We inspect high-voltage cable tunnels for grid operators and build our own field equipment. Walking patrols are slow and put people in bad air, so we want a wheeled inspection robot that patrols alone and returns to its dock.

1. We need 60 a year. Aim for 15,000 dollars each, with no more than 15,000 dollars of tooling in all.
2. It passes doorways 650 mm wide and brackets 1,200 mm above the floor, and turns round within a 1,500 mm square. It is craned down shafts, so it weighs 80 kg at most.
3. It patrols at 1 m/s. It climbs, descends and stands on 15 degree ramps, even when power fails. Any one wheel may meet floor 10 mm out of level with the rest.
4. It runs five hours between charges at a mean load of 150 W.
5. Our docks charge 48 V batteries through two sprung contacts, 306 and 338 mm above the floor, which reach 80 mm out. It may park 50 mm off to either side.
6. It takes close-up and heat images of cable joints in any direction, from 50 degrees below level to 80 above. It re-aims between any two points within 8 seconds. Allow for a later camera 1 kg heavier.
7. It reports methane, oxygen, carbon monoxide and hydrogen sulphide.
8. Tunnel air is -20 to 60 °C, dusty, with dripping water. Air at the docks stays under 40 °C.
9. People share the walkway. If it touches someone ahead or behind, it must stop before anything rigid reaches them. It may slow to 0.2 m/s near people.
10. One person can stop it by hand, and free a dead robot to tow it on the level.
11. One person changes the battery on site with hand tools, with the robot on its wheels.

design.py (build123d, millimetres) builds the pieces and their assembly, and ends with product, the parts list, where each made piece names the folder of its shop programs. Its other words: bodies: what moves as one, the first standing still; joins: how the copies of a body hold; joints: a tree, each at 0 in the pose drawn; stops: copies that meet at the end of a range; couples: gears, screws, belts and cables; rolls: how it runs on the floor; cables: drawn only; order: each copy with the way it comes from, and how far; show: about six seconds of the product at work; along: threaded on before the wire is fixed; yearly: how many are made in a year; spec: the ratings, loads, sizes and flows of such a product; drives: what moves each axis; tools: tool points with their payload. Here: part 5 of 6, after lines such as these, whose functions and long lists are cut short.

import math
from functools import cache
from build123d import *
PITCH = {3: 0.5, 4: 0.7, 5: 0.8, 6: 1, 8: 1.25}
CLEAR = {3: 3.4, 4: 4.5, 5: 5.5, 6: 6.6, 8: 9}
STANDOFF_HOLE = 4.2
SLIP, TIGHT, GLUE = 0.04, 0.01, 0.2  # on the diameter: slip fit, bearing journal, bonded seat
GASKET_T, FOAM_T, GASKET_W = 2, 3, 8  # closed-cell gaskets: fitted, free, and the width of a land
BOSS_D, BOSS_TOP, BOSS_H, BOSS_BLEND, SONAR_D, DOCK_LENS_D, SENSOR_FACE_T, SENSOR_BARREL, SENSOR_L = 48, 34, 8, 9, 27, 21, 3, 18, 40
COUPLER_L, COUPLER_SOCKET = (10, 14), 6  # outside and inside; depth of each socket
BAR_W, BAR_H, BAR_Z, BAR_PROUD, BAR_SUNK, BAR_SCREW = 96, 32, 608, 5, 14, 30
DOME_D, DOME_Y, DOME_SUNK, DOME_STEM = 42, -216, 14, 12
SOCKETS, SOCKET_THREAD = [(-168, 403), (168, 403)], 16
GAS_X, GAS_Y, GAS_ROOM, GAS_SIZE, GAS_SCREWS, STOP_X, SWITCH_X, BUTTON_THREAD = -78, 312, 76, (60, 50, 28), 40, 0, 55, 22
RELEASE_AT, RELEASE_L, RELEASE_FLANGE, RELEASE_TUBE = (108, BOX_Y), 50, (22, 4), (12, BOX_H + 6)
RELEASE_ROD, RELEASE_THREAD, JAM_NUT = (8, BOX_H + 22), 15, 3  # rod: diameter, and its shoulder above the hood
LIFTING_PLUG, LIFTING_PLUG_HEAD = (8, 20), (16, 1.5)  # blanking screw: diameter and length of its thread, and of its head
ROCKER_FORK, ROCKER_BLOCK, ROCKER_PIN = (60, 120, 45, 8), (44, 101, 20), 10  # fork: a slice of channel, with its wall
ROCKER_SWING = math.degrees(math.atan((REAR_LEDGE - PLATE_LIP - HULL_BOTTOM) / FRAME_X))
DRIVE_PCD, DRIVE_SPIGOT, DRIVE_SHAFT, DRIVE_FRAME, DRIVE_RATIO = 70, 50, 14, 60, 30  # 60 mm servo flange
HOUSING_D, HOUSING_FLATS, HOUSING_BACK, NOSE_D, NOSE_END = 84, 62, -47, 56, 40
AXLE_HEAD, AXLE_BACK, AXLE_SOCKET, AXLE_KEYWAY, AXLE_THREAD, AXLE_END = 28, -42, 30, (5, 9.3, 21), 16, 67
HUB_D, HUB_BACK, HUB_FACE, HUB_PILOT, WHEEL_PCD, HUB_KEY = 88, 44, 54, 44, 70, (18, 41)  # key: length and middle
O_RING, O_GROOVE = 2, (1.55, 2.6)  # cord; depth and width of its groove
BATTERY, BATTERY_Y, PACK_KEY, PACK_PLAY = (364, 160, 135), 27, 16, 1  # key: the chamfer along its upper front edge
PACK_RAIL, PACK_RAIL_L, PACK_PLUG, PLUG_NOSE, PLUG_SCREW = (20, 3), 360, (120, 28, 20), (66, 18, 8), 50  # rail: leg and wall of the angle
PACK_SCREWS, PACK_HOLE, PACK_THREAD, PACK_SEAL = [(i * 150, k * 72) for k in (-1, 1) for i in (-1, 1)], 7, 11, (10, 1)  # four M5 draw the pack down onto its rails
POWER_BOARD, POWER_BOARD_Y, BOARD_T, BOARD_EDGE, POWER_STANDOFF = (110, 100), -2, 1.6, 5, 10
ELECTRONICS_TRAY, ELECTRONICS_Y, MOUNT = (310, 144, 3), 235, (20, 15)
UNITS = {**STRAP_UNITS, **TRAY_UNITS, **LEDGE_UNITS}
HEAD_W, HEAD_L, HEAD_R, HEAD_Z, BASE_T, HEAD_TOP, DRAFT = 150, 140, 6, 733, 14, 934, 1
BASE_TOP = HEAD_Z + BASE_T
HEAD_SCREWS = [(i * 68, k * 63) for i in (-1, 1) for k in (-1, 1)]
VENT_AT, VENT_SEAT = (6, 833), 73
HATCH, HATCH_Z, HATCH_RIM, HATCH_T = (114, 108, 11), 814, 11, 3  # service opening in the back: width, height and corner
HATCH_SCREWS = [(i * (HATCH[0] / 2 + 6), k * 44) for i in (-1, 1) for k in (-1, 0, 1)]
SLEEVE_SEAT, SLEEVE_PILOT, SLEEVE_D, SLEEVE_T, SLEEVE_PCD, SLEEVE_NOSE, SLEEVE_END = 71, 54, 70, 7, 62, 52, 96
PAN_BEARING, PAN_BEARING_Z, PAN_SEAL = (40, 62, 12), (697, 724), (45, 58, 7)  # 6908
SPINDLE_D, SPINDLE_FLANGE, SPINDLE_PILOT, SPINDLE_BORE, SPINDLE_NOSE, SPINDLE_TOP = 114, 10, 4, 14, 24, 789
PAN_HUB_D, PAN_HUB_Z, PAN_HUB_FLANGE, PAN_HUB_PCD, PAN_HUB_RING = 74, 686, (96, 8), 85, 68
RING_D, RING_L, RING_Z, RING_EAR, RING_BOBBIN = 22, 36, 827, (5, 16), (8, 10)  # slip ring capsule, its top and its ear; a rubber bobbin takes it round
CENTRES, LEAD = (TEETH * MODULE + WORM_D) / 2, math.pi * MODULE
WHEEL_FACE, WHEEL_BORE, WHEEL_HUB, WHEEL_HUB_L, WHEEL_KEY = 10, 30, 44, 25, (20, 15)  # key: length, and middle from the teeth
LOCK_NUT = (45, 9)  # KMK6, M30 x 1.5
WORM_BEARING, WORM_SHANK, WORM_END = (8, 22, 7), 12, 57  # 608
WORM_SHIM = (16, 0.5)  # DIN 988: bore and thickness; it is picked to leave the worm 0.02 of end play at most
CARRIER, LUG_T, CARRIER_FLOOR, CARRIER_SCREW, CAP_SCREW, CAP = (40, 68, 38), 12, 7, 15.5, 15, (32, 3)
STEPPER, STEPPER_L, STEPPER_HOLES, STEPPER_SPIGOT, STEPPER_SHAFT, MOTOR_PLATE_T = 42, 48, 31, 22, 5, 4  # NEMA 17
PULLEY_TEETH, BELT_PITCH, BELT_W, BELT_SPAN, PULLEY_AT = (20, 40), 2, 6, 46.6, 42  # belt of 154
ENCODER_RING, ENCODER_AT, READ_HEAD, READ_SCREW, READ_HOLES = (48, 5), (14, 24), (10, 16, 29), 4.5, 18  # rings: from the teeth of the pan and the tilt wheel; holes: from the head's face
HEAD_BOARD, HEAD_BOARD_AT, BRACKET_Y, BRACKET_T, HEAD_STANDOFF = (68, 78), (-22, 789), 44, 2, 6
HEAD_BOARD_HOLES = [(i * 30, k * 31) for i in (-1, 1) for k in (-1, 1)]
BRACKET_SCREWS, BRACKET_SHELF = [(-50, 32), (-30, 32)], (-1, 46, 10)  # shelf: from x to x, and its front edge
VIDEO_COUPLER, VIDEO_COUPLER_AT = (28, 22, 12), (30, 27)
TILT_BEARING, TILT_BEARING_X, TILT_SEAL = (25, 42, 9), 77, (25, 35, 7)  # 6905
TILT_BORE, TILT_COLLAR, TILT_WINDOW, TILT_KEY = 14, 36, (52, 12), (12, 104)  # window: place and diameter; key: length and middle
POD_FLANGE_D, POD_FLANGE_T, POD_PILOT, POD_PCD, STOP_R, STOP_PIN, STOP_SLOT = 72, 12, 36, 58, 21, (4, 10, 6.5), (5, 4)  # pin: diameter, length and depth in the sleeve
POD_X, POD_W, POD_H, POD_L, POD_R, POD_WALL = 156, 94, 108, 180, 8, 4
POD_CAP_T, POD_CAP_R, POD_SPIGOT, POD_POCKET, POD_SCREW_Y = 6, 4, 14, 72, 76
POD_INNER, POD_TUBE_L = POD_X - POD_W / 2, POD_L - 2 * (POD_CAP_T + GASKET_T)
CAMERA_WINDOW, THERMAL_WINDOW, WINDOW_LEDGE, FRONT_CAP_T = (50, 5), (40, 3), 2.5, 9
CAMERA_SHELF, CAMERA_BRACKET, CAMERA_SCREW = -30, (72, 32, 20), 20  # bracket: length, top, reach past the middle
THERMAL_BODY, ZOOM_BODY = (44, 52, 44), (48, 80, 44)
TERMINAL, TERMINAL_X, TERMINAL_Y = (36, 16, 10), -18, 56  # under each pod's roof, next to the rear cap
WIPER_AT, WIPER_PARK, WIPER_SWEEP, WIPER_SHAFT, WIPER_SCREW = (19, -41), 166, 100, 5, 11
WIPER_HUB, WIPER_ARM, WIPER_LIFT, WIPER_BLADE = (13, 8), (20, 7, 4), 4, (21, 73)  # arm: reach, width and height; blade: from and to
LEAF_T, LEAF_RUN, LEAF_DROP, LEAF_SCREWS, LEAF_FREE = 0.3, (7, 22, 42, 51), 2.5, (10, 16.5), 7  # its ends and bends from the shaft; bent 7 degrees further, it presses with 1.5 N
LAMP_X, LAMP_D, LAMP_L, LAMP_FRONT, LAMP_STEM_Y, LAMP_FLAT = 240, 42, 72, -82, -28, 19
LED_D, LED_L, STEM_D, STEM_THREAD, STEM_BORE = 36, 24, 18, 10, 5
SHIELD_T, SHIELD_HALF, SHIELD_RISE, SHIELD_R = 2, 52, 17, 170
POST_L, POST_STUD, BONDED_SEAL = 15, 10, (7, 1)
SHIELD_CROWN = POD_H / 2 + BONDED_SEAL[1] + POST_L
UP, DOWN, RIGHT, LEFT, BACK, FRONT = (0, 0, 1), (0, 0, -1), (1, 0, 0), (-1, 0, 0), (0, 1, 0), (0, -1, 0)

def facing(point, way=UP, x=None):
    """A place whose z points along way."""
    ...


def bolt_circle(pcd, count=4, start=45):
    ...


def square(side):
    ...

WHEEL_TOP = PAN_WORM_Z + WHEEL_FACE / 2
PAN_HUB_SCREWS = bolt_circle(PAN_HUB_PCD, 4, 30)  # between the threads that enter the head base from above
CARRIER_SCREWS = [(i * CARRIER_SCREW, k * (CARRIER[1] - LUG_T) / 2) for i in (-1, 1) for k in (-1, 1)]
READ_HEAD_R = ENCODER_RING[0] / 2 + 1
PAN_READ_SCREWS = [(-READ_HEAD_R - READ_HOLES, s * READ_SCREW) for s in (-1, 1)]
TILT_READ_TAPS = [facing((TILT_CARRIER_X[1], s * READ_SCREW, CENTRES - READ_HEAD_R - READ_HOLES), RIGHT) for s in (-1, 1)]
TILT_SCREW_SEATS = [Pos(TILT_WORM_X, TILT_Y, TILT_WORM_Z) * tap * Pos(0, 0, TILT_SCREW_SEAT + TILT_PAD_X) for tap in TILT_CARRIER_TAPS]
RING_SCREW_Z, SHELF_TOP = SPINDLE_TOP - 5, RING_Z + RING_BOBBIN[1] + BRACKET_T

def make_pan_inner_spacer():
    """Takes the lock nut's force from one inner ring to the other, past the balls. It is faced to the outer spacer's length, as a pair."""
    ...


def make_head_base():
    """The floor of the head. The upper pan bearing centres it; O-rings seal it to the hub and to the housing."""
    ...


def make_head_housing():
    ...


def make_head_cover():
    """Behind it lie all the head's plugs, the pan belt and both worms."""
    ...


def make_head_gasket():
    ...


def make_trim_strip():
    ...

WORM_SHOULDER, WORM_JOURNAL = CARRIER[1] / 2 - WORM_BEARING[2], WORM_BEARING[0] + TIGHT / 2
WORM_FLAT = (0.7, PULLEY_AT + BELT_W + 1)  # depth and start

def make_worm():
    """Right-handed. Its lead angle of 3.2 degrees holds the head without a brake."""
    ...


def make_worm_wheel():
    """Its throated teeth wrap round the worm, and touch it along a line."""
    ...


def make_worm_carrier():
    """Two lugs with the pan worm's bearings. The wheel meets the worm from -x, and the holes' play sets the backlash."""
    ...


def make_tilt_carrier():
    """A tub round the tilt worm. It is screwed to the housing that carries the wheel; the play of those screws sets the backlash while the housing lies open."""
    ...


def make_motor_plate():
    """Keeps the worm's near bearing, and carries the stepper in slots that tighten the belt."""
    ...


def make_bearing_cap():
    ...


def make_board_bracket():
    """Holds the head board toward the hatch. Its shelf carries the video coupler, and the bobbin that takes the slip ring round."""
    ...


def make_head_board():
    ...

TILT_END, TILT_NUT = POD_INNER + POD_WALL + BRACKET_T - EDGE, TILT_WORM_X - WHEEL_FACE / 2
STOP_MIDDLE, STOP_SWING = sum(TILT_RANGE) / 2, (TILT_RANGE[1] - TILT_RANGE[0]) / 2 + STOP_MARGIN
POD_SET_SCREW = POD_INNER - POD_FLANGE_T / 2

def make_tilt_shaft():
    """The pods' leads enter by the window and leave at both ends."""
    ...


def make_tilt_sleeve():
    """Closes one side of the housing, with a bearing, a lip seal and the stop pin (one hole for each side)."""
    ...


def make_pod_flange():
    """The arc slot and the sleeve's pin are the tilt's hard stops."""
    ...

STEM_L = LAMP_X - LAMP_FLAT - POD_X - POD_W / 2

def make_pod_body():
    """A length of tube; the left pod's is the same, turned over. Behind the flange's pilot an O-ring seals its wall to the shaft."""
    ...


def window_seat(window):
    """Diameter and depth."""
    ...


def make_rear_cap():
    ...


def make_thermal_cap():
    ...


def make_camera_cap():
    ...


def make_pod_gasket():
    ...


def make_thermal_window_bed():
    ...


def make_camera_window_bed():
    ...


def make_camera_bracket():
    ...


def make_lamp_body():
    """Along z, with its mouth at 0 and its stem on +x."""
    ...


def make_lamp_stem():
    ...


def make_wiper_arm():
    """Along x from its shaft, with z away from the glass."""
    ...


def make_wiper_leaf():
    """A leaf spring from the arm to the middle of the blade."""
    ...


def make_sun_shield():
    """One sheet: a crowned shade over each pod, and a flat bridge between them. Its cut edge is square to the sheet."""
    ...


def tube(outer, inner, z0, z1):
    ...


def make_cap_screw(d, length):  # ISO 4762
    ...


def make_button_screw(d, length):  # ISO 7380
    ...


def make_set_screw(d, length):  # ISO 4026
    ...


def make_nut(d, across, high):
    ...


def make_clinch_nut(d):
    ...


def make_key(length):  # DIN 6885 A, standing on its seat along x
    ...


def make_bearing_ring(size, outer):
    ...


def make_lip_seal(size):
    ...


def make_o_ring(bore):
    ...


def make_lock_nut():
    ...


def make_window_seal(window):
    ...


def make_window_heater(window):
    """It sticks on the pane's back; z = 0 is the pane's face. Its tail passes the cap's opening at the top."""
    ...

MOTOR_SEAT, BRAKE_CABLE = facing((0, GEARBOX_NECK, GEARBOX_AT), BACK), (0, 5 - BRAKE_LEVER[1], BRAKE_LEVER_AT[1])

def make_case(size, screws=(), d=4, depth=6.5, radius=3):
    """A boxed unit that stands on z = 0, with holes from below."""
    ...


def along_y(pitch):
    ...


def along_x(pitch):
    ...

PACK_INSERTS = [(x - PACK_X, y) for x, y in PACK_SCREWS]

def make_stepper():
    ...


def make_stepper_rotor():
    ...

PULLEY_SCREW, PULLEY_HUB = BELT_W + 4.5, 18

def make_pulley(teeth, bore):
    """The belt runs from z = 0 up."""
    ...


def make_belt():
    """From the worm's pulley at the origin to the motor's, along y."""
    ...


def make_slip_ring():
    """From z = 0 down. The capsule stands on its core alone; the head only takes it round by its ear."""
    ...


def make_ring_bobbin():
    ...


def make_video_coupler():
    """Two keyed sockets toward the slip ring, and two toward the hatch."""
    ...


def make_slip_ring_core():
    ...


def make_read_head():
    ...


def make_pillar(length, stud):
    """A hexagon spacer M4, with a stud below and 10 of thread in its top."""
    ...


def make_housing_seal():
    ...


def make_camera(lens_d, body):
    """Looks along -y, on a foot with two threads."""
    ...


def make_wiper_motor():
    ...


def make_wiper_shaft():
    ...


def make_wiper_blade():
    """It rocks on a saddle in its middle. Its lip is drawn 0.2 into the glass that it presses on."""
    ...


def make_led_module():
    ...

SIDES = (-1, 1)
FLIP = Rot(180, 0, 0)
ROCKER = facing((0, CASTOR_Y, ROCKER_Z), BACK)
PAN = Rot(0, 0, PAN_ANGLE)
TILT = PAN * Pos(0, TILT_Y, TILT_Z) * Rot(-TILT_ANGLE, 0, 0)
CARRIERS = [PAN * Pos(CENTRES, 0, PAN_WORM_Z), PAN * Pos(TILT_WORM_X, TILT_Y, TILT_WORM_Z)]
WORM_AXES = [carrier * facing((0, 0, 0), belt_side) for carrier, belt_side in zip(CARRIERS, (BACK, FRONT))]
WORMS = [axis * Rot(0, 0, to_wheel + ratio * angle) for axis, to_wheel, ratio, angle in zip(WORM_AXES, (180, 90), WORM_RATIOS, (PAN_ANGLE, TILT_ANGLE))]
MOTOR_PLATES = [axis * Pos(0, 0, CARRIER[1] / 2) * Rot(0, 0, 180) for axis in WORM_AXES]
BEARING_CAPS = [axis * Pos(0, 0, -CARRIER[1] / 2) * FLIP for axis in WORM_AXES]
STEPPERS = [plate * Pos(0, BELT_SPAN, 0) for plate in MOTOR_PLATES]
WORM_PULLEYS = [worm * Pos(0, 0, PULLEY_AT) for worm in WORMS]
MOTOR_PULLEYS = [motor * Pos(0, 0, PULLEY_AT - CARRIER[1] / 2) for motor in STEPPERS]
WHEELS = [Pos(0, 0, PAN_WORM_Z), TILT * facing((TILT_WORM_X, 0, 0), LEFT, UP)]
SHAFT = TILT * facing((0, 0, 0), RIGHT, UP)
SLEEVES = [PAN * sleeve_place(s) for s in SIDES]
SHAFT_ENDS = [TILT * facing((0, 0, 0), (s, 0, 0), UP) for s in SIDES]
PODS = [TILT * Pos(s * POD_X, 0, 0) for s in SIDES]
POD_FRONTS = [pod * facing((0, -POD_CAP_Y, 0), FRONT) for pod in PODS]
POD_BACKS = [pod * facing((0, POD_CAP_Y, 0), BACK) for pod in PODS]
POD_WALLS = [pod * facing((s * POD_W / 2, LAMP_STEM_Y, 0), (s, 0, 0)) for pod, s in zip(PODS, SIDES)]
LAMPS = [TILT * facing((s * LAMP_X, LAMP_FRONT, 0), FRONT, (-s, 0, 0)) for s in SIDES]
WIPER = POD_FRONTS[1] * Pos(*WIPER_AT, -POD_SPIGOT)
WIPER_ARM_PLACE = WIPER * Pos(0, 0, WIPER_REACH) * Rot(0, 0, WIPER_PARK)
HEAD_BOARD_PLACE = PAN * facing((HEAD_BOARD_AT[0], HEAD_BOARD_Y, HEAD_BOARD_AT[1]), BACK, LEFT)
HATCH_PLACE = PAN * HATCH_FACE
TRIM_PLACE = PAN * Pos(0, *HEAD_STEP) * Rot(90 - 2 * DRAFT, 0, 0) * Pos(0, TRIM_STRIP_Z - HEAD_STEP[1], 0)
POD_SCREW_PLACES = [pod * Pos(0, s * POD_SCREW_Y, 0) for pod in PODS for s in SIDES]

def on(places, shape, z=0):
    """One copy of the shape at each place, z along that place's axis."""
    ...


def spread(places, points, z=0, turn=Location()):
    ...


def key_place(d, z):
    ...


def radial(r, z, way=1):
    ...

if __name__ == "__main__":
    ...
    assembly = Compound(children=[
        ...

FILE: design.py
        Pos(0, 0, PAN_BEARING_Z[0] + PAN_BEARING[2]) * make_pan_inner_spacer(),  # Pan inner spacer-1
        PAN * make_head_base(),  # Head base-1
        Pos(0, 0, HEAD_Z + O_GROOVE[0] - O_RING / 2) * make_o_ring(PAN_HUB_RING),  # Hub O-ring-1
        *on(spread([PAN], PAN_HUB_SCREWS, HEAD_Z - PAN_HUB_FLANGE[1], FLIP), make_cap_screw(4, 16)),  # Pan hub screw
        PAN * Pos(0, 0, BASE_TOP - O_GROOVE[0] + O_RING / 2) * make_housing_seal(),  # Housing seal-1
        PAN * make_head_housing(),  # Head housing-1
        *on(spread([PAN], HEAD_SCREWS, HEAD_Z + 5, FLIP), make_cap_screw(4, 16)),  # Housing screw
        PAN * facing((VENT_SEAT, *VENT_AT), RIGHT) * make_button_screw(5, 6),  # Vent plug-1
        TRIM_PLACE * make_trim_strip(),  # Trim strip-1
        HATCH_PLACE * Pos(0, 0, (GASKET_T - FOAM_T) / 2) * make_head_gasket(),  # Head gasket-1
        HATCH_PLACE * Pos(0, 0, GASKET_T) * make_head_cover(),  # Head cover-1
        *on(spread([HATCH_PLACE], HATCH_SCREWS, GASKET_T + HATCH_T), make_button_screw(4, 12)),  # Head cover screw
        PAN * Pos(0, 0, RING_Z) * make_slip_ring(),  # Slip ring-1
        Pos(0, 0, RING_Z) * make_slip_ring_core(),  # Slip ring core-1
        PAN * Pos(*RING_EAR, RING_Z) * make_ring_bobbin(),  # Slip ring bobbin-1
        PAN * Pos(*RING_EAR, SHELF_TOP) * make_button_screw(3, 6),  # Slip ring screw-1
        radial(SPINDLE_BORE / 2 + 5, RING_SCREW_Z) * make_set_screw(4, 5),  # Slip ring set screw-1
        PAN * make_board_bracket(),  # Board bracket-1
        PAN * Pos(*VIDEO_COUPLER_AT, SHELF_TOP) * make_video_coupler(),  # Video coupler-1
        *on(spread([PAN], BRACKET_SCREWS, BASE_TOP + BRACKET_T), make_button_screw(4, 8)),  # Board bracket screw
        *on(spread([HEAD_BOARD_PLACE], HEAD_BOARD_HOLES), tube(STANDOFF_HOLE, 3, 0, HEAD_STANDOFF), -HEAD_STANDOFF),  # Head board standoff
        HEAD_BOARD_PLACE * make_head_board(),  # Head board-1
        *on(spread([HEAD_BOARD_PLACE], HEAD_BOARD_HOLES, BOARD_T), make_button_screw(3, 6)),  # Head board screw
        # worm drives, pan and tilt
        *on(WHEELS, make_worm_wheel()),  # Worm wheel
        *on([wheel * key_place(WHEEL_BORE, -WHEEL_KEY[1]) for wheel in WHEELS], make_key(WHEEL_KEY[0])),  # Worm wheel key
        *on(WHEELS, make_lock_nut(), WHEEL_FACE / 2),  # Lock nut
        *on([wheel * Pos(0, 0, -z) for wheel, z in zip(WHEELS, ENCODER_AT)], tube(ENCODER_RING[0], WHEEL_HUB + GLUE / 2, -ENCODER_RING[1] / 2, ENCODER_RING[1] / 2)),  # Encoder ring
        *on([PAN * facing((-READ_HEAD_R - READ_HEAD[2], 0, BASE_TOP + READ_HEAD[0] / 2), RIGHT, UP), CARRIERS[1] * Pos(ENCODER_AT[1], 0, CENTRES - READ_HEAD_R - READ_HEAD[2])], make_read_head()),  # Encoder head
        *on(spread([PAN], PAN_READ_SCREWS, BASE_TOP + READ_HEAD[0]), make_button_screw(3, 16)),  # Pan encoder screw
        *on([CARRIERS[1] * tap for tap in TILT_READ_TAPS], make_button_screw(3, 16), READ_HEAD[0]),  # Tilt encoder screw
        CARRIERS[0] * make_worm_carrier(),  # Worm carrier-1
        *on(spread(CARRIERS[:1], CARRIER_SCREWS, CARRIER[2] / 2), make_cap_screw(4, 45)),  # Carrier screw
        CARRIERS[1] * make_tilt_carrier(),  # Tilt carrier-1
        *on([PAN * seat for seat in TILT_SCREW_SEATS], tube(10, 5.3, 0, 1)),  # Tilt carrier washer
        *on([PAN * seat for seat in TILT_SCREW_SEATS], make_cap_screw(5, 25), 1),  # Tilt carrier screw
        *on(WORMS, make_worm()),  # Worm

        *on([axis * Pos(0, 0, z) for axis in WORM_AXES for z in (WORM_SHIM[1] - CARRIER[1] / 2, WORM_SHOULDER)], make_bearing_ring(WORM_BEARING, False)),  # Worm bearing inner
        *on([axis * Pos(0, 0, z) for axis in WORM_AXES for z in (WORM_SHIM[1] - CARRIER[1] / 2, WORM_SHOULDER)], make_bearing_ring(WORM_BEARING, True)),  # Worm bearing outer
        *on(BEARING_CAPS, tube(WORM_BEARING[1] - GLUE, WORM_SHIM[0], -WORM_SHIM[1], 0)),  # Worm shim
        *on(BEARING_CAPS, make_bearing_cap()),  # Bearing cap
        *on(MOTOR_PLATES, make_motor_plate()),  # Motor plate
        *on(spread(BEARING_CAPS, along_y(2 * CAP_SCREW), CAP[1]) + spread(MOTOR_PLATES, along_y(2 * CAP_SCREW), MOTOR_PLATE_T), make_button_screw(4, 10)),  # Carrier end screw
        *on(STEPPERS, make_stepper()),  # Stepper
        *on(STEPPERS, make_stepper_rotor()),  # Stepper rotor
        *on(spread(STEPPERS, square(STEPPER_HOLES), MOTOR_PLATE_T), make_button_screw(3, 8)),  # Stepper screw
        *on(MOTOR_PULLEYS, make_pulley(PULLEY_TEETH[0], STEPPER_SHAFT)),  # Motor pulley
        *on(WORM_PULLEYS, make_pulley(PULLEY_TEETH[1], WORM_BEARING[0])),  # Worm pulley
        *on([place * radial(STEPPER_SHAFT / 2 - 0.5, PULLEY_SCREW) for place in MOTOR_PULLEYS] + [place * radial(WORM_BEARING[0] / 2 - WORM_FLAT[0], PULLEY_SCREW) for place in WORM_PULLEYS], make_set_screw(3, 5), 5),  # Pulley set screw
        *on(MOTOR_PLATES, make_belt(), PULLEY_AT - CARRIER[1] / 2),  # Belt
        # tilt axis
        SHAFT * make_tilt_shaft(),  # Tilt shaft-1
        *on(SLEEVES, make_tilt_sleeve()),  # Tilt sleeve
        *on(SLEEVES, make_o_ring(51), SLEEVE_SEAT - 3),  # Sleeve O-ring
        *on(spread(SLEEVES, bolt_circle(SLEEVE_PCD), SLEEVE_SEAT + SLEEVE_T), make_cap_screw(4, 16)),  # Sleeve screw
        *on(SLEEVES, make_bearing_ring(TILT_BEARING, False), TILT_BEARING_X),  # Tilt bearing inner
        *on(SLEEVES, make_bearing_ring(TILT_BEARING, True), TILT_BEARING_X),  # Tilt bearing outer
        *on(SLEEVES, make_lip_seal(TILT_SEAL), SLEEVE_END - TILT_SEAL[2]),  # Tilt seal
        *on([sleeve * Rot(0, 0, -s * STOP_MIDDLE) * Pos(STOP_R, 0, SLEEVE_END - STOP_PIN[2]) for sleeve, s in zip(SLEEVES, SIDES)], tube(STOP_PIN[0], 0, 0, STOP_PIN[1])),  # Stop pin
        *on([end * key_place(TILT_BEARING[0], TILT_KEY[1]) for end in SHAFT_ENDS], make_key(TILT_KEY[0])),  # Pod key
        *on(SHAFT_ENDS, make_pod_flange()),  # Pod flange
        *on(SHAFT_ENDS, make_o_ring(TILT_BEARING[0]), POD_INNER + POD_WALL - O_GROOVE[1] / 2),  # Pod O-ring
        *on([end * radial(TILT_BEARING[0] / 2 - SLIP / 2, POD_SET_SCREW, -1) for end in SHAFT_ENDS], make_set_screw(5, 8), 8),  # Pod set screw
        *on(spread(SHAFT_ENDS, bolt_circle(POD_PCD), POD_INNER - POD_FLANGE_T + 5.5, FLIP), make_cap_screw(5, 16)),  # Pod screw
        # pods: the thermal camera's, then the zoom camera's
        *on([PODS[0] * Rot(0, 180, 0), PODS[1]], make_pod_body()),  # Pod body
        *on([PODS[0] * Rot(0, 0, 180), PODS[1]], make_camera_bracket()),  # Camera bracket
        *on(spread(SHAFT_ENDS, bolt_circle(POD_PCD), POD_INNER + POD_WALL + BRACKET_T), make_clinch_nut(5)),  # Pod nut
        PODS[0] * make_camera(38, THERMAL_BODY),  # Thermal camera-1
        PODS[1] * make_camera(44, ZOOM_BODY),  # Zoom camera-1
        *on(spread(PODS, along_y(2 * CAMERA_SCREW), CAMERA_SHELF - BRACKET_T, FLIP), make_button_screw(4, 8)),  # Camera screw
        *on([pod * facing((s * TERMINAL_X, TERMINAL_Y, POD_H / 2 - POD_WALL), DOWN) for pod, s in zip(PODS, SIDES)], make_case(TERMINAL, radius=1)),  # Pod terminal
        POD_FRONTS[0] * make_thermal_cap(),  # Thermal cap-1
        POD_FRONTS[1] * make_camera_cap(),  # Camera cap-1
        *on(POD_BACKS, make_rear_cap()),  # Rear cap
        *on(POD_FRONTS + POD_BACKS, make_pod_gasket(), -(GASKET_T + FOAM_T) / 2),  # Pod gasket
        POD_FRONTS[0] * tube(THERMAL_WINDOW[0], 0, POD_CAP_T - THERMAL_WINDOW[1], POD_CAP_T),  # Thermal window-1
        POD_FRONTS[1] * tube(CAMERA_WINDOW[0], 0, POD_CAP_T - CAMERA_WINDOW[1], POD_CAP_T),  # Camera window-1
        POD_FRONTS[0] * Pos(0, 0, POD_CAP_T) * make_window_seal(THERMAL_WINDOW),  # Thermal window seal-1
        POD_FRONTS[1] * Pos(0, 0, POD_CAP_T) * make_window_seal(CAMERA_WINDOW),  # Camera window seal-1
        POD_FRONTS[0] * Pos(0, 0, POD_CAP_T) * make_window_heater(THERMAL_WINDOW),  # Thermal window heater-1
        POD_FRONTS[1] * Pos(0, 0, POD_CAP_T) * make_window_heater(CAMERA_WINDOW),  # Camera window heater-1
        POD_FRONTS[0] * Pos(0, 0, POD_CAP_T - window_seat(THERMAL_WINDOW)[1]) * make_thermal_window_bed(),  # Thermal window bed-1
        POD_FRONTS[1] * Pos(0, 0, POD_CAP_T - window_seat(CAMERA_WINDOW)[1]) * make_camera_window_bed(),  # Camera window bed-1
        *on([place * FLIP for place in POD_SCREW_PLACES] + POD_SCREW_PLACES, tube(BONDED_SEAL[0], CLEAR[4], 0, BONDED_SEAL[1]), POD_H / 2),  # Bonded seal
        *on([place * FLIP for place in POD_SCREW_PLACES], make_button_screw(4, 12), POD_H / 2 + BONDED_SEAL[1]),  # Cap screw
        *on(POD_SCREW_PLACES, make_pillar(POST_L, POST_STUD), SHIELD_CROWN - POST_L),  # Shield post
        TILT * make_sun_shield(),  # Sun shield-1
        *on(POD_SCREW_PLACES, make_button_screw(4, 10), SHIELD_CROWN + SHIELD_T),  # Shield screw
        *on(POD_WALLS, make_lamp_stem()),  # Lamp stem
        *on([wall * FLIP for wall in POD_WALLS], make_nut(STEM_THREAD, 16, 5), POD_WALL),  # Lamp nut
        *on(LAMPS, make_lamp_body()),  # Lamp body
        *on(LAMPS, make_led_module()),  # Head lamp
        WIPER * make_wiper_motor(),  # Wiper motor-1
        WIPER * Rot(0, 0, WIPER_PARK + 180) * make_wiper_shaft(),  # Wiper shaft-1
        WIPER * Pos(0, 0, O_GROOVE[1] / 2) * make_o_ring(WIPER_SHAFT),  # Wiper O-ring-1
        *on(spread([WIPER * FLIP], along_x(2 * WIPER_SCREW), 3), make_button_screw(3, 8)),  # Wiper motor screw
        WIPER_ARM_PLACE * make_wiper_arm(),  # Wiper arm-1
        WIPER_ARM_PLACE * radial(WIPER_SHAFT / 2 + 4.5, WIPER_HUB[1] / 2, -1) * make_set_screw(3, 5),  # Wiper set screw-1
        WIPER_ARM_PLACE * make_wiper_leaf(),  # Wiper leaf-1
        *on(spread([WIPER_ARM_PLACE], [(x, 0) for x in LEAF_SCREWS], WIPER_ARM[2] + LEAF_T), make_button_screw(3, 5)),  # Wiper leaf screw
        WIPER_ARM_PLACE * make_wiper_blade(),  # Wiper blade-1
    ])


# ---------------------------------------------------------------- the product

def made(name, material, finish, **more):
    return {name: {"folder": name.lower().replace(" ", "_"), "material": material, "finish": finish, **more}}


def bought(names, what, finish=None, grams=None, **more):
    """One entry for each of these names, which are parted by commas."""
    return {name: {"bought": what, **({"finish": finish} if finish else {}), **({"grams": grams} if grams else {}), **more} for name in names.split(", ")}


def thread(d, start, end, male=False, pitch=None):
    return {"male": male, "d": d, "pitch": pitch or PITCH[d], "from": list(start), "to": list(end)}


def taps(points, d, z0, z1):
    return [thread(d, (x, y, z0), (x, y, z1)) for x, y in points]


def on_axis(d, pitch, z0, z1, male=True):
    return [thread(d, (0, 0, z0), (0, 0, z1), male, pitch)]


def spot(place, x=0, y=0, z=0):
    return [round(v, 3) for v in (place * Pos(x, y, z)).position]


def way(place, direction=UP):
    return [round(v, 6) for v in (place * Pos(*direction)).position - place.position]


def n(names, first=1, last=None):
    """The copies of these pieces, from one number to another."""
    return [f"{name}-{k}" for name in names.split(", ") for k in range(first, (last or first) + 1)]


def pairs(firsts, seconds, how):
    return [[a, b, how] for a, b in zip(firsts, seconds * len(firsts) if len(seconds) == 1 else seconds)]


def twice(copies):
    return [copy for copy in copies for _ in range(2)]


ALU, SHEET, NYLON, STAINLESS = "aluminium 6061-T6", "aluminium 5052-H32", "PA12", "stainless steel 303"
WHITE, BLACK, ANODISED, STEEL, DARK, RUBBER = "#dcdce4 paint", "#1c1c1e paint", "aluminium", "stainless steel", "black plastic", "black rubber"
FINE_SENSOR, FINE_SOCKET, FINE_BUTTON = (SENSOR_BARREL, 1), (SOCKET_THREAD, 1), (BUTTON_THREAD, 1)
GEARBOX, WHEEL_MOTOR = "right-angle planetary gearbox 60, 30:1, 40 N m", "brushless servo motor 48 V 200 W 0.64 N m 3000 rpm with 0.5 N m brake, release lever and 1024 line encoder"
STEPPER_NAME, WIPER_NAME = "stepper motor NEMA 17, 48 long, 0.4 N m, 1.2 A", "wiper servo gear motor 24 V 0.2 N m, 0.4 N m peak, with potentiometer"
CASTOR, SLIP_RING = "swivel castor 125 x 38, 100 kg, plate 80 x 60", "capsule slip ring 22, 18 ways, 2 A, with two 100 Mbit Ethernet channels"
SCANNER_NAME, ANTENNA_NAME = "16 line laser scanner 24 V 10 W", "glass-fibre antenna 2.4 GHz on N bulkhead socket"
STOP_NAME, SWITCH_NAME = "emergency stop button 22, latching, two normally closed contacts", "main switch 22, 60 V 25 A"
RELEASE_NAME = "turn-to-lock pull control M16 for two Bowden cables, with a normally closed contact"


def unit(name, what, finish, grams):
    return bought(name, what, finish, grams, threads=taps(along_y(UNITS[name][2]), 4, 0, 6.5))


PIECES = {
    **made("Floor pan", SHEET, BLACK), **made("Side plate", ALU, BLACK), **made("End frame", ALU, BLACK), **made("Deck rail", ALU, BLACK), **made("Lifting boss", ALU, BLACK), **made("Deck", ALU, ANODISED),
    **made("Cross beam", "aluminium 6063-T6", BLACK), **made("Battery rail", "aluminium 6063-T6", BLACK), **made("Side gasket", "foam", "black foam"),
    **made("Castor beam", ALU, BLACK), **made("Rocker block", ALU, "black anodised aluminium"), **made("Rocker fork", "aluminium 6063-T6", "black anodised aluminium"), **made("Towing eye", ALU, "black anodised aluminium"),
    **made("Bumper rail", ALU, BLACK), **made("Tag bracket", "steel DC01", "#8f8f68 paint"),
    **made("Bearing housing", ALU, "black anodised aluminium"), **made("Axle spacer", STAINLESS, STEEL), **made("Wheel hub", STAINLESS, STEEL), **made("Rim", ALU, "dark grey paint"),
    **made("Axle", "alloy steel 42CrMo4", "blackened steel", threads=on_axis(AXLE_THREAD, 1.5, HUB_FACE, AXLE_END)),
    **made("Battery door", SHEET, BLACK), **made("Plug door", SHEET, BLACK), **made("Battery strap", SHEET, ANODISED), **made("Battery pad", "foam", "dark grey foam"), **made("Electronics tray", SHEET, ANODISED),
    **made("Power board", "FR4", "green plastic"), **made("Head board", "FR4", "green plastic"),
    **made("Hood", SHEET, WHITE), **made("Bezel", SHEET, WHITE), **made("Front panel", SHEET, WHITE), **made("Rear panel", SHEET, WHITE), **made("Panel gasket", "foam", "black foam"),
    **made("Sonar boss", ALU, WHITE), **made("Camera boss", ALU, WHITE), **made("Grip cup", NYLON, WHITE), **made("Fan cowl", NYLON, WHITE),
    **made("Charging block", "phenolic laminate", "#55565a plastic"), **made("Charging strip", "copper", "nickel"),
    **made("Front fender left", NYLON, WHITE), **made("Front fender right", NYLON, WHITE), **made("Rear fender left", NYLON, WHITE), **made("Rear fender right", NYLON, WHITE),
    **made("Drop sensor window", "acrylic", "#2c0808 plastic"), **made("Rear box", NYLON, WHITE), **made("Neck", NYLON, WHITE), **made("Neck gasket", "foam", "black foam"),
    **made("Cover front", "ABS", WHITE), **made("Cover back", "ABS", WHITE), **made("Collar front", NYLON, WHITE), **made("Collar back", NYLON, WHITE),
    **made("Gloss panel", "acrylic", "white plastic"), **made("Light guide", "acrylic", "#2a4f96 plastic"), **made("Dome guard", "stainless steel 304", BLACK),
    **made("Column", ALU, BLACK), **made("Column flange", ALU, BLACK), **made("Scanner shelf", ALU, BLACK),
    **made("Pan spindle", "aluminium 7075-T6", ANODISED, threads=on_axis(WHEEL_BORE, 1.5, WHEEL_TOP, WHEEL_TOP + LOCK_NUT[1] + 1)),
    **made("Pan hub", ALU, ANODISED), **made("Pan spacer", ALU, ANODISED), **made("Pan inner spacer", ALU, ANODISED), **made("Head base", ALU, WHITE), **made("Head housing", "aluminium A356", WHITE),
    **made("Head cover", SHEET, WHITE), **made("Head gasket", "foam", "light grey foam"), **made("Trim strip", "stainless steel 304", "polished stainless steel"), **made("Board bracket", SHEET, ANODISED),
    **made("Worm", "alloy steel 42CrMo4", "steel"), **made("Worm wheel", "phosphor bronze", "bronze"), **made("Worm carrier", ALU, ANODISED), **made("Tilt carrier", ALU, ANODISED),
    **made("Motor plate", ALU, ANODISED), **made("Bearing cap", ALU, ANODISED),
    **made("Tilt shaft", STAINLESS, STEEL, threads=on_axis(WHEEL_BORE, 1.5, TILT_NUT - LOCK_NUT[1] - 2, TILT_NUT)), **made("Tilt sleeve", ALU, WHITE), **made("Pod flange", ALU, WHITE),
    **made("Pod body", "aluminium 6063-T6", WHITE), **made("Camera cap", ALU, WHITE), **made("Thermal cap", ALU, WHITE), **made("Rear cap", ALU, WHITE), **made("Pod gasket", "foam", "light grey foam"),
    **made("Camera bracket", SHEET, ANODISED), **made("Sun shield", SHEET, WHITE), **made("Wiper arm", ALU, BLACK), **made("Wiper leaf", "stainless spring steel 301", STEEL, flexible=True),
    **made("Lamp stem", ALU, WHITE, threads=on_axis(STEM_THREAD, 1, -12, -2) + on_axis(STEM_THREAD, 1, STEM_L + 2, STEM_L + 10)),
    **made("Lamp body", ALU, WHITE, threads=[thread(STEM_THREAD, (LAMP_FLAT, 0, LAMP_FRONT - LAMP_STEM_Y), (6, 0, LAMP_FRONT - LAMP_STEM_Y), pitch=1)]),
    **made("Thermal window bed", "foam", "black foam"), **made("Camera window bed", "foam", "black foam"),

    **bought("Wiper leaf screw", "ISO7380 M3x5", STEEL), **bought("Power board screw, Head board screw, Slip ring screw", "ISO7380 M3x6"), **bought("Light bar screw, Stepper screw, Wiper motor screw", "ISO7380 M3x8"),
    **bought("Pan encoder screw, Tilt encoder screw", "ISO7380 M3x16"), **bought("Drop sensor screw", "ISO7380 M3x25"),
    **bought("Tag bracket screw, Battery plug screw, Strap unit screw, Edge relay screw, Mount screw, Tray unit screw, Gas sensor screw, Board bracket screw, Camera screw", "ISO7380 M4x8"),
    **bought("Panel screw", "ISO7380 M4x10", "blackened steel"), **bought("Carrier end screw, Shield screw", "ISO7380 M4x10"), **bought("Door screw", "ISO7380 M4x10", STEEL),
    **bought("Cap screw", "ISO7380 M4x12"), **bought("Head cover screw", "ISO7380 M4x12", STEEL), **bought("Exhaust filter screw, Towing eye screw", "ISO7380 M4x16"), **bought("Fan screw", "ISO7380 M4x40"),
    **bought("Strap screw", "ISO7380 M5x10"), **bought("Bumper screw", "ISO7380 M5x12"), **bought("Fender screw", "ISO7380 M5x16"), **bought("Rear bumper screw", "ISO7380 M5x25"),
    **bought("Battery screw", "ISO7380 M5x16", STEEL), **bought("Rocker fork screw", "ISO7380 M6x10"), **bought("Wheel screw", "ISO7380 M8x16"), **bought("Castor screw", "ISO7380 M8x25"),
    **bought("Box screw, Tower screw, Neck screw", "ISO4762 M4x12", "blackened steel"), **bought("Pan hub screw, Housing screw, Sleeve screw", "ISO4762 M4x16"),
    **bought("Floor reader screw", "ISO4762 M4x20", "blackened steel"), **bought("Tag reader screw", "ISO4762 M4x35", "blackened steel"), **bought("Carrier screw", "ISO4762 M4x45"),
    **bought("Motor screw, Pod screw", "ISO4762 M5x16"), **bought("Tilt carrier screw", "ISO4762 M5x25", STEEL), **bought("Tilt carrier washer", "ISO7089 M5", STEEL), **bought("Drive screw", "ISO4762 M5x55"),
    **bought("Scanner screw", "ISO4762 M6x12"), **bought("Head screw", "ISO4762 M6x16"), **bought("Column screw", "ISO4762 M6x25"),
    **bought("Deck screw", "ISO10642 M5x16"), **bought("Rocker block screw", "ISO10642 M6x20"),
    **bought("Rocker pin", "shoulder screw ISO 7379 10 x 120, M8", STEEL, 88, threads=on_axis(8, 1.25, -ROCKER_FORK[1], -ROCKER_FORK[1] - 13)),
    **bought("Rocker bush", "flanged polymer plain bearing 10 x 12 x 12", "dark grey plastic", 1), **bought("Bumper spacer", "aluminium spacer M5, 10 x 12", ANODISED, 2),
    **bought("Lifting point seal", "bonded seal washer M8, 19 x 2.5", STEEL, 2),
    **bought("Lifting point plug", "low-head blanking screw M8 x 20, stainless steel A2, with thread sealant", WHITE, 10, material="stainless steel 304", threads=on_axis(LIFTING_PLUG[0], PITCH[8], 0, -LIFTING_PLUG[1])),
    **bought("Worm shim", "shim ring DIN 988 16x22x0.5", "steel", 0.7),
    **bought("Wiper set screw, Pulley set screw", "ISO4026 M3x5"), **bought("Slip ring set screw", "ISO4026 M4x5"), **bought("Pod set screw", "ISO4026 M5x8"),
    **bought("Charging nut, Fan nut", "ISO10511 M4"), **bought("Castor nut, Rocker nut", "ISO7040 M8"), **bought("Lamp nut", "ISO4035 M10x1"), **bought("Dome nut", "ISO4035 M12x1"), **bought("Socket nut", "ISO4035 M16x1"),
    **bought("Axle washer", "ISO7089 M16"), **bought("Axle nut", "all-metal lock nut M16x1.5, thin", "zinc steel", 18, threads=on_axis(AXLE_THREAD, 1.5, 0, 8, False)),
    **bought("Sensor nut", "thin nut M18x1", "nickel", 6, threads=on_axis(*FINE_SENSOR, 0, 4, False)), **bought("Switch nut", "thin nut M22x1", "nickel", 9, threads=on_axis(*FINE_BUTTON, 0, 5, False)),
    **bought("Coupler nut, Brake release nut", "thin nut M16x1", "nickel", 5, threads=on_axis(*FINE_SOCKET, 0, 4, False)),
    **bought("Lock nut", "lock nut KMK6 M30x1.5 with locking screw", "steel", 55, threads=on_axis(WHEEL_BORE, 1.5, 0, LOCK_NUT[1], False)),
    **bought("Floor reader nut, Exhaust filter nut, Tag bracket nut", "CLINCH M4"), **bought("Strap nut, Pod nut", "CLINCH M5"), **bought("Deck nut", "CLINCH M6"),
    **bought("Strip stud", "STUD M4x20", "nickel"), **bought("Panel stud", "STUD M4x20", WHITE), **bought("Head board standoff", "STANDOFF M3x6"),
    **bought("Charging sleeve", "headed knurled brass compression limiter M4 x 7", "brass", 1.6), **bought("Charging lug", "tinned copper ring lug M4, 2.5 mm2", "nickel", 1),
    **bought("Lug washer", "ISO7089 M4"), **bought("Lug spring washer", "conical spring washer DIN 6796 M4", "zinc steel", 0.4), **bought("Lug nut", "ISO4032 M4"), **bought("Handle nut", "ISO4035 M6"),
    **bought("Power board standoff", "hexagon spacer M3 x 10, female", "nickel", 1.5, threads=on_axis(3, 0.5, 0, POWER_STANDOFF, False)),
    **bought("Fender insert", "INSERT M3x4"), **bought("Neck insert", "INSERT M4x6"), **bought("Stop pin", "hardened dowel pin ISO 8734 4x10", "steel", 1), **bought("Scanner dowel, Spindle dowel", "ISO2338 4x10"),
    **bought("Shield post", "hexagon spacer M4 x 15, male and female", STEEL, 5, threads=on_axis(4, 0.7, 0, -POST_STUD) + on_axis(4, 0.7, POST_L, POST_L - 10, False)),
    **bought("Pod key", "parallel key DIN 6885 6x6x12", "steel", 3), **bought("Hub key", "parallel key DIN 6885 6x6x18", "steel", 5), **bought("Worm wheel key", "parallel key DIN 6885 6x6x20", "steel", 5),
    **bought("Wheel circlip", "retaining clip for bores DIN 472, 47", "blackened steel", 7, material="spring steel", flexible=True),
    **bought("Wheel bearing inner, Wheel bearing outer", "BEARING 6204"), **bought("Worm bearing inner, Worm bearing outer", "BEARING 608"),
    **bought("Pan bearing inner", "ball bearing 6908 2RS 40x62x12", "steel", 40), **bought("Pan bearing outer", "ball bearing 6908 2RS 40x62x12", "steel", 72),
    **bought("Tilt bearing inner", "ball bearing 6905 2RS 25x42x9", "steel", 15), **bought("Tilt bearing outer", "ball bearing 6905 2RS 25x42x9", "steel", 27),
    **bought("Wheel seal", "lip seal 30x47x7", RUBBER, 10, material="rubber NBR"), **bought("Pan seal", "lip seal 45x58x7", RUBBER, 11, material="rubber NBR"), **bought("Tilt seal", "lip seal 25x35x7", RUBBER, 6, material="rubber NBR"),
    **bought("Housing O-ring", "ORING 53x2"), **bought("Sleeve O-ring", "ORING 51x2"), **bought("Hub O-ring", "ORING 68x2"), **bought("Pod O-ring", "ORING 25x2"), **bought("Wiper O-ring", "ORING 5x2"),
    **bought("Scanner O-ring", "ORING 88x2"), **bought("Thermal window seal, Camera window seal", "elastic polyurethane glazing adhesive, bead 2 x 2", "white rubber", 0.8, material="rubber"),
    **bought("Neck seal", "V-ring V-120L", RUBBER, 14, material="rubber NBR"), **bought("Battery screw seal", "bonded seal washer M5, 10 x 1", STEEL, 0.4),
    **bought("Shelf plug", "rubber blanking plug 16 x 5", RUBBER, 2, material="rubber EPDM"), **bought("Box grommet", "rubber grommet 12 x 16 x 3", RUBBER, 1, material="rubber EPDM"),
    **bought("Bonded seal", "bonded seal washer M4, 7 x 1", STEEL, 0.2), **bought("Housing seal", "O-ring 163x2, EPDM", RUBBER, 2, material="rubber EPDM"),
    **bought("Shell seal, Shelf seal", "self-adhesive closed-cell EPDM foam strip 5 x 3", "light grey foam", 2, material="foam"),
    **bought("Tower seal", "self-adhesive closed-cell EPDM foam strip 3 x 3", "light grey foam", 0.5, material="foam"), **bought("Cable bush", "slit rubber cable bush 12 x 3", RUBBER, 1, material="rubber EPDM"),
    **bought("Tag lead bush, Neck lead bush", "slit rubber cable bush 12 x 5", RUBBER, 1, material="rubber EPDM"), **bought("Hood dam", "self-adhesive EPDM strip 8 x 6", RUBBER, 75, material="rubber EPDM"),
    **bought("Gasket ring", "spacer ring M4, 6 x 2", STEEL, 0.2), **bought("Fender sleeve", "headed knurled compression limiter M5 x 8", "zinc steel", 2), **bought("Cover sleeve", "headed knurled compression limiter M4 x 4", "zinc steel", 0.9),
    **bought("Foam tape", "double-sided acrylic foam tape 50 x 1", "grey foam", 4, material="foam"),
    **bought("Vent plug", "membrane vent plug M5, IP67", DARK, 1, threads=on_axis(5, 0.8, 0, -6)),
    **bought("Rubber mount", "rubber mount 20 x 15, M4 both ends", RUBBER, 12, threads=taps([(0, 0)], 4, 0, 6.5) + taps([(0, 0)], 4, MOUNT[1], MOUNT[1] - 6.5)),

    **bought("Tyre", "solid rubber tyre 250 x 57", RUBBER, 1550, material="rubber NR"),
    **bought("Castor plate", CASTOR, "zinc steel", 400), **bought("Castor fork", CASTOR, "zinc steel", 380), **bought("Castor wheel", CASTOR, RUBBER, 430),
    **bought("Bumper edge", "safety edge 18 x 40 x 514, hollow rubber profile with 25 of travel, with switch", RUBBER, 240, material="rubber EPDM"),
    **bought("Gearbox", GEARBOX, ANODISED, 1450, threads=taps(bolt_circle(DRIVE_PCD), 5, HOUSING_BACK, HOUSING_BACK - 10) + [thread(5, spot(MOTOR_SEAT, x, y), spot(MOTOR_SEAT, x, y, -10)) for x, y in bolt_circle(DRIVE_PCD)]),
    **bought("Gearbox output", GEARBOX, "steel", 260), **bought("Gearbox input", GEARBOX, "steel", 90), **bought("Wheel motor", WHEEL_MOTOR, BLACK, 1200), **bought("Wheel rotor", WHEEL_MOTOR, "steel", 350),
    **bought("Battery", "insulated self-heating lithium iron phosphate battery 48 V 20 Ah with protection board, thermistor, thermal fuse, CAN and drawer socket", "#27466e paint", 11200,
             threads=taps(PACK_INSERTS, 5, -BATTERY[2] / 2, PACK_THREAD - BATTERY[2] / 2)),
    **bought("Battery guide", "self-adhesive UHMW-PE wear strip 15 x 5", "white plastic", 20),
    **bought("Battery plug", "floating drawer connector, 4 x 35 A and 4 signal contacts", DARK, 70, threads=taps(along_x(2 * PLUG_SCREW), 4, 0, 6.5)),
    **unit("Charge module", "ideal diode module 60 V 15 A with 15 A fuse", DARK, 50),
    **unit("Edge relay", "two-channel safety edge relay 24 V 2 W, IP65, with a 2 s stop output and two inhibit outputs a channel", "yellow plastic", 110),
    **unit("Servo driver", "servo driver 48 V 20 A peak with brake output, quick-stop and direction inhibit inputs and CAN", BLACK, 260), **unit("Contactor", "contactor 48 V 50 A, 24 V coil", DARK, 200),
    **unit("Fuse holder", "fuse holder with 25 A 58 V fuse", DARK, 50), **unit("Converter", "DC converter 48 V to 24 V 240 W", ANODISED, 300), **unit("Safety relay", "two-channel safety relay 24 V with two instant contacts and a 1 s delayed one, 6 A", "yellow plastic", 150),
    **unit("Computer", "fanless computer 24 V 35 W with inertial unit", "dark grey paint", 1400), **unit("Radio", "radio with five-port Ethernet switch 24 V 8 W", "grey paint", 320),
    **bought("Fan", "fan 80 x 25, 24 V 2 W", DARK, 80), **bought("Inlet mat", "filter mat G3, 58 x 58 x 4", "white felt", 1, material="felt"),
    **bought("Exhaust filter", "exhaust filter grille 136 x 40", DARK, 25), **bought("Exhaust mat", "filter mat G3, 100 x 34 x 6", "dark grey felt", 1, material="felt"),
    **bought("Brake release", RELEASE_NAME, "blackened steel", 130, threads=on_axis(*FINE_SOCKET, 0, -RELEASE_L)),
    **bought("Brake release rod", RELEASE_NAME, STEEL, 10, threads=on_axis(6, 1, RELEASE_ROD[1], RELEASE_ROD[1] + RELEASE_THREAD)),
    **bought("Brake release handle", "T-handle 80 with brass thread M6", DARK, 28, threads=on_axis(6, 1, 0, RELEASE_THREAD, False)),
    **bought("Signal coupler", "keyed bulkhead coupler M16, 8 ways, IP67", "nickel", 16, threads=on_axis(*FINE_SOCKET, 0, -COUPLER_L[1])),
    **bought("Power coupler", "keyed bulkhead coupler M16, 2 x 25 A, IP67", "nickel", 20, threads=on_axis(*FINE_SOCKET, 0, -COUPLER_L[1])),
    **bought("Coax coupler", "coaxial bulkhead coupler M16, 50 ohm, IP67", "nickel", 22, threads=on_axis(*FINE_SOCKET, 0, -COUPLER_L[1])),
    **bought("Tag reader", "UHF tag reader 24 V", "#6a6262 plastic", 160), **bought("Floor reader", "low-frequency tag reader 24 V", DARK, 90),
    **bought("Ultrasonic sensor", "ultrasonic sensor M18, 24 V", "#8c8c8c plastic", 35, threads=on_axis(*FINE_SENSOR, 0, BOSS_H - SENSOR_L)),
    **bought("Docking camera", "board camera in M18 barrel, 5 V", "#1b2450 plastic", 30, threads=on_axis(*FINE_SENSOR, 0, BOSS_H - SENSOR_L)),
    **bought("Drop sensor", "laser distance sensor 24 V", DARK, 45), **bought("Range sensor", "range sensor 19, 5 V", DARK, 8), **bought("Speaker", "speaker 38 with grille, 8 ohm 3 W", "#a4a4aa plastic", 25),
    **bought("Light bar", "LED light bar 24 V 5 W", "#e8e8f2 plastic", 60, threads=taps(along_x(2 * BAR_SCREW), 3, 0, 6)), **bought("Status light", "LED strip 24 V 1 W, blue, laid as a ring", "white plastic", 8),
    **bought("Pilot lamp", "LED pilot lamp 24 V 0.3 W, flat red lens 20", "#d8584a plastic", 4),
    **bought("Dome camera", "dome camera 42, 5 V", DARK, 55, threads=on_axis(DOME_STEM, 1, -DOME_SUNK, -DOME_SUNK - 12)),
    **bought("Laser scanner", SCANNER_NAME, "#d2d2da paint", 830, threads=taps([(0, 0)], 6, 0, 10)), **bought("Scanner window", SCANNER_NAME, "#10141c plastic", 70),
    **bought("Antenna foot", ANTENNA_NAME, "#6b6b6e paint", 85, threads=on_axis(*FINE_SOCKET, 0, -16)), **bought("Antenna plug", ANTENNA_NAME, "nickel", 25), **bought("Antenna", ANTENNA_NAME, "#2c302e plastic", 70),
    **bought("Service socket", "panel socket M16 with rubber cap", DARK, 25, threads=on_axis(*FINE_SOCKET, 0, -18)),
    **bought("Stop switch", STOP_NAME, "yellow plastic", 45, threads=on_axis(*FINE_BUTTON, 0, -14)), **bought("Stop button", STOP_NAME, "red plastic", 15),
    **bought("Main switch", SWITCH_NAME, "grey plastic", 50, threads=on_axis(*FINE_BUTTON, 0, -14)), **bought("Main switch knob", SWITCH_NAME, DARK, 8),
    **bought("Gas sensor", "gas sensor module for CH4, O2, CO and H2S, 24 V", "grey plastic", 110, threads=taps(along_x(GAS_SCREWS), 4, 0, 6.5)),
    **bought("Stepper", STEPPER_NAME, BLACK, 280, threads=taps(square(STEPPER_HOLES), 3, 0, -5)), **bought("Stepper rotor", STEPPER_NAME, "steel", 90),
    **bought("Motor pulley", "pulley GT2 20 teeth, bore 5", ANODISED, 7, threads=[thread(3, (PULLEY_HUB / 2, 0, PULLEY_SCREW), (STEPPER_SHAFT / 2, 0, PULLEY_SCREW))]),
    **bought("Worm pulley", "pulley GT2 40 teeth, bore 8", ANODISED, 15, threads=[thread(3, (PULLEY_HUB / 2, 0, PULLEY_SCREW), (WORM_BEARING[0] / 2, 0, PULLEY_SCREW))]),
    **bought("Belt", "toothed belt GT2 154 x 6", RUBBER, 2, material="rubber CR"),
    **bought("Slip ring", SLIP_RING, DARK, 30, threads=taps([RING_EAR], 3, 0, -5.5)), **bought("Slip ring core", SLIP_RING, "brass", 20),
    **bought("Slip ring bobbin", "rubber mount 8 x 10, M3 stud and M3 thread", RUBBER, 2, threads=on_axis(3, 0.5, 0, -5) + taps([(0, 0)], 3, RING_BOBBIN[1], RING_BOBBIN[1] - 5)),
    **bought("Video coupler", "twin keyed Ethernet coupler with adhesive foot", "grey plastic", 10),
    **bought("Encoder ring", "magnet ring 48 x 44 for 14 bit absolute encoder", "dark grey plastic", 8), **bought("Encoder head", "read head of 14 bit magnetic encoder, 5 V", DARK, 8, threads=taps(along_y(2 * READ_SCREW), 3, 0, 6)),
    **bought("Zoom camera", "network block camera 1080p 30x zoom with Ethernet, 12 V 5 W", BLACK, 380, threads=taps(along_y(2 * CAMERA_SCREW), 4, CAMERA_SHELF, CAMERA_SHELF + 6.5)),
    **bought("Thermal camera", "network thermal camera core 640 x 512 with Ethernet, 12 V 3 W", BLACK, 280, threads=taps(along_y(2 * CAMERA_SCREW), 4, CAMERA_SHELF, CAMERA_SHELF + 6.5)),
    **bought("Camera window", "coated borosilicate window 50 x 5", "#14162a plastic", 22, material="glass"), **bought("Thermal window", "coated germanium window 40 x 3", "#16160f plastic", 20, material="glass"),
    **bought("Thermal window heater", "self-adhesive foil heater ring 40 x 34, 24 V 3 W, with thermostat and thermal fuse", "orange plastic", 1),
    **bought("Camera window heater", "self-adhesive foil heater ring 50 x 44, 24 V 5 W, with thermostat and thermal fuse", "orange plastic", 1),
    **bought("Head lamp", "LED lamp module 36 with lens, 24 V 6 W", "#f2f2ff plastic", 35),
    **bought("Pod terminal", "push-in terminal block, 10 ways, with adhesive foot", "grey plastic", 8),
    **bought("Wiper motor", WIPER_NAME, "steel", 28), **bought("Wiper shaft", WIPER_NAME, "steel", 8), **bought("Wiper blade", "wiper blade 52, rubber on a steel spine", RUBBER, 1.5, material="rubber EPDM"),
}

BODIES = {"frame": []}
for k, side in enumerate(("left", "right"), 1):
    BODIES[f"{side} wheel"] = n("Tyre, Rim, Wheel hub, Hub key, Axle, Axle spacer, Axle washer, Axle nut, Gearbox output", k) + n("Wheel bearing inner", 2 * k - 1, 2 * k) + n("Wheel screw", 4 * k - 3, 4 * k)
    BODIES[f"{side} rotor"] = n("Wheel rotor, Gearbox input", k)
    BODIES[f"{side} castor"], BODIES[f"{side} castor wheel"] = n("Castor fork", k), n("Castor wheel", k)
BODIES["rocker"] = n("Castor beam, Rocker block") + n("Rocker bush, Castor plate", 1, 2) + n("Rocker block screw", 1, 4) + n("Castor screw, Castor nut", 1, 8)

BODIES["head"] = (n("Head base, Head housing, Housing seal, Vent plug, Trim strip, Head gasket, Head cover, Pan hub, Hub O-ring, Pan seal, Pan spacer, Worm carrier, Tilt carrier")
                  + n("Slip ring, Slip ring bobbin, Slip ring screw, Board bracket, Video coupler, Head board")
                  + n("Pan bearing outer, Board bracket screw, Encoder head, Pan encoder screw, Tilt encoder screw, Tilt carrier screw, Tilt carrier washer, Bearing cap, Motor plate, Stepper, Belt", 1, 2)
                  + n("Tilt sleeve, Sleeve O-ring, Tilt bearing outer, Tilt seal, Stop pin, Worm shim", 1, 2) + n("Head cover screw", 1, 6) + n("Gasket ring", 41, 46)
                  + n("Pan hub screw, Housing screw, Head board standoff, Head board screw, Worm bearing outer, Carrier screw", 1, 4) + n("Carrier end screw, Stepper screw, Sleeve screw", 1, 8))
for k, axis in enumerate(("pan", "tilt"), 1):
    BODIES[f"{axis} worm"] = n("Worm, Worm pulley", k) + n("Worm bearing inner", 2 * k - 1, 2 * k) + n("Pulley set screw", k + 2)
    BODIES[f"{axis} rotor"] = n("Stepper rotor, Motor pulley, Pulley set screw", k)
BODIES["pods"] = (n("Tilt shaft, Thermal camera, Zoom camera, Thermal cap, Camera cap, Thermal window, Camera window, Thermal window seal, Camera window seal, Sun shield, Wiper motor, Wiper O-ring")
                  + n("Thermal window heater, Camera window heater, Thermal window bed, Camera window bed") + n("Worm wheel, Worm wheel key, Lock nut, Encoder ring", 2)
                  + n("Tilt bearing inner, Pod key, Pod flange, Pod O-ring, Pod set screw, Pod body, Camera bracket, Pod terminal, Rear cap, Lamp stem, Lamp nut, Lamp body, Head lamp, Wiper motor screw", 1, 2)
                  + n("Camera screw, Pod gasket, Cap screw, Shield post, Shield screw", 1, 4) + n("Pod screw, Pod nut, Bonded seal", 1, 8))
BODIES["wiper"] = n("Wiper shaft, Wiper arm, Wiper set screw, Wiper leaf, Wiper blade") + n("Wiper leaf screw", 1, 2)

# Screws without a lock nut or a bonded seal go in with medium thread locker, which also seals the sleeves' threads in the head housing.
# The tilt carrier, the pod flanges, their screws, the lamp stems and the brake release's flange are set with anaerobic sealant. Both worms run in grease.
JOINS = [
    # TIG seams of the frame, the shell and the column, with 5356 filler. The floor is welded from below, on the side plates' lips, and the shell from outside,
    # so that the inside corners stay bare for the wheel bearings and the end frames; the shell's seams and the one over the front bumper are dressed flush
    *pairs(n("Side plate, End frame", 1, 2), n("Floor pan"), "weld"), *pairs(twice(n("End frame", 1, 2)), n("Side plate", 1, 2) * 2, "weld"),
    *pairs(n("Side plate", 1, 2), n("Cross beam"), "weld"), *pairs(n("Deck rail", 1, 4), twice(n("Side plate", 1, 2)), "weld"), *pairs(n("Lifting boss", 1, 4), n("Deck rail", 1, 4), "weld"), *pairs(n("Battery rail", 1, 2), n("Floor pan"), "weld"),
    *pairs(n("Bezel", 1, 2), n("Hood"), "weld"), *pairs(n("Column flange", 1, 2) + n("Scanner shelf"), n("Column"), "weld"),
    # clinched, pressed and heat-set; the gasket rings and cable bushes are only pushed in by hand
    *pairs(n("Deck nut", 1, 4), n("Cross beam"), "press"), *pairs(n("Floor reader nut, Exhaust filter nut", 1, 2), n("Floor pan"), "press"), *pairs(n("Strap nut", 1, 4), n("Battery strap"), "press"),
    *pairs(n("Tag bracket nut", 1, 4), n("Tag bracket"), "press"), *pairs(n("Gasket ring", 1, 14), n("Panel gasket", 1), "press"), *pairs(n("Gasket ring", 15, 28), n("Panel gasket", 2), "press"),
    *pairs(n("Gasket ring", 29, 46), [name for name in n("Side gasket", 1, 2) + n("Head gasket") for _ in range(6)], "press"), *pairs(n("Rocker bush", 1, 2), n("Rocker block"), "press"),
    *pairs(n("Panel stud", 1, 2), n("Front panel"), "press"), *pairs(n("Strip stud", 1, 4), twice(n("Charging strip", 1, 2)), "press"), *pairs(n("Head board standoff", 1, 4), n("Board bracket"), "press"),
    *pairs(n("Pod nut", 1, 8), twice(twice(n("Camera bracket", 1, 2))), "press"), *pairs(n("Fender insert", 1, 4), twice(n("Front fender left, Front fender right")), "press"), *pairs(n("Neck insert", 1, 4), n("Neck"), "press"),
    *pairs(n("Fender sleeve", 1, 12), [name for name in n("Front fender left, Rear fender left, Front fender right, Rear fender right") for _ in range(3)], "press"),
    *pairs(n("Cover sleeve", 1, 12), twice(twice(n("Cover front, Cover back, Rear box"))), "press"), *pairs(n("Cable bush", 1, 3) + n("Tag lead bush"), n("Floor pan"), "press"), ["Spindle dowel-1", "Pan spindle-1", "press"],
    *pairs(n("Scanner dowel, Neck lead bush", 1, 2), n("Scanner shelf"), "press"), *pairs(n("Stop pin, Tilt seal", 1, 2), n("Tilt sleeve", 1, 2) * 2, "press"), *pairs(n("Wheel seal", 1, 2), n("Bearing housing", 1, 2), "press"), ["Pan seal-1", "Pan hub-1", "press"],
    *pairs(n("Wheel bearing inner", 1, 4), twice(n("Axle", 1, 2)), "press"), *pairs(n("Worm bearing inner", 1, 4), twice(n("Worm", 1, 2)), "press"),
    *pairs(n("Pan bearing inner", 1, 2), n("Pan spindle"), "press"), *pairs(n("Tilt bearing inner", 1, 2), n("Tilt shaft"), "press"),
    *pairs(n("Charging sleeve", 1, 6), n("Charging block"), "press"), *pairs(n("Shelf plug", 1, 4), n("Scanner shelf"), "press"), *pairs(n("Box grommet, Neck seal"), n("Rear box, Neck"), "press"),
    # bonded
    *pairs(n("Tyre", 1, 2), n("Rim", 1, 2), "glue"), *pairs(n("Bumper edge", 1, 2), n("Bumper rail", 1, 2), "glue"), *pairs(n("Grip cup", 1, 2), n("Front panel"), "glue"), *pairs(n("Battery pad", 1, 2), n("Battery door"), "glue"), ["Hood dam-1", "Hood-1", "glue"],
    *pairs(n("Drop sensor window", 1, 2), n("Front fender left, Front fender right"), "glue"), *pairs(n("Light guide, Status light", 1, 2) + n("Pilot lamp, Neck gasket"), n("Neck"), "glue"),
    *pairs(n("Side gasket, Shell seal", 1, 2), n("Side plate, End frame", 1, 2), "glue"), ["Shelf seal-1", "Scanner shelf-1", "glue"], *pairs(n("Tower seal", 1, 2), n("Cover back"), "glue"),
    *pairs(n("Collar front, Collar back, Foam tape, Gloss panel"), n("Cover front, Cover back, Cover front, Foam tape"), "glue"),
    *pairs(n("Dome guard") + n("Range sensor, Speaker", 1, 2), n("Collar front"), "glue"), *pairs(n("Encoder ring", 1, 2), n("Worm wheel", 1, 2), "glue"),
    *pairs(n("Thermal window seal, Camera window seal, Thermal window bed, Camera window bed"), n("Thermal cap, Camera cap") * 2, "glue"), *pairs(n("Battery guide", 1, 2), n("Battery strap"), "glue"),
    *pairs(n("Thermal window, Camera window") * 2, n("Thermal window seal, Camera window seal, Thermal window heater, Camera window heater"), "glue"),
    *pairs(n("Head lamp", 1, 2), n("Lamp body", 1, 2), "glue"), *pairs(n("Wiper blade, Trim strip, Video coupler"), n("Wiper leaf, Head housing, Board bracket"), "glue"),
    *pairs(n("Pod terminal", 1, 2), n("Pod body", 1, 2), "glue"),
]


def hinge(name, base, place, direction=UP, moves=None, **more):
    return {"name": name, "type": "hinge", "on": base, "moves": moves or name, "at": spot(place), "axis": way(place, direction), **more}


JOINTS, COUPLES, AXIS_DRIVES = [hinge("rocker", "frame", ROCKER, range=[-ROCKER_SWING, ROCKER_SWING], holds_by="load")], [], []
STOPS = [{"joint": "rocker", "at": -s * ROCKER_SWING, "between": ["Castor beam-1", plate]} for s, plate in zip(SIDES, n("Side plate", 1, 2))]
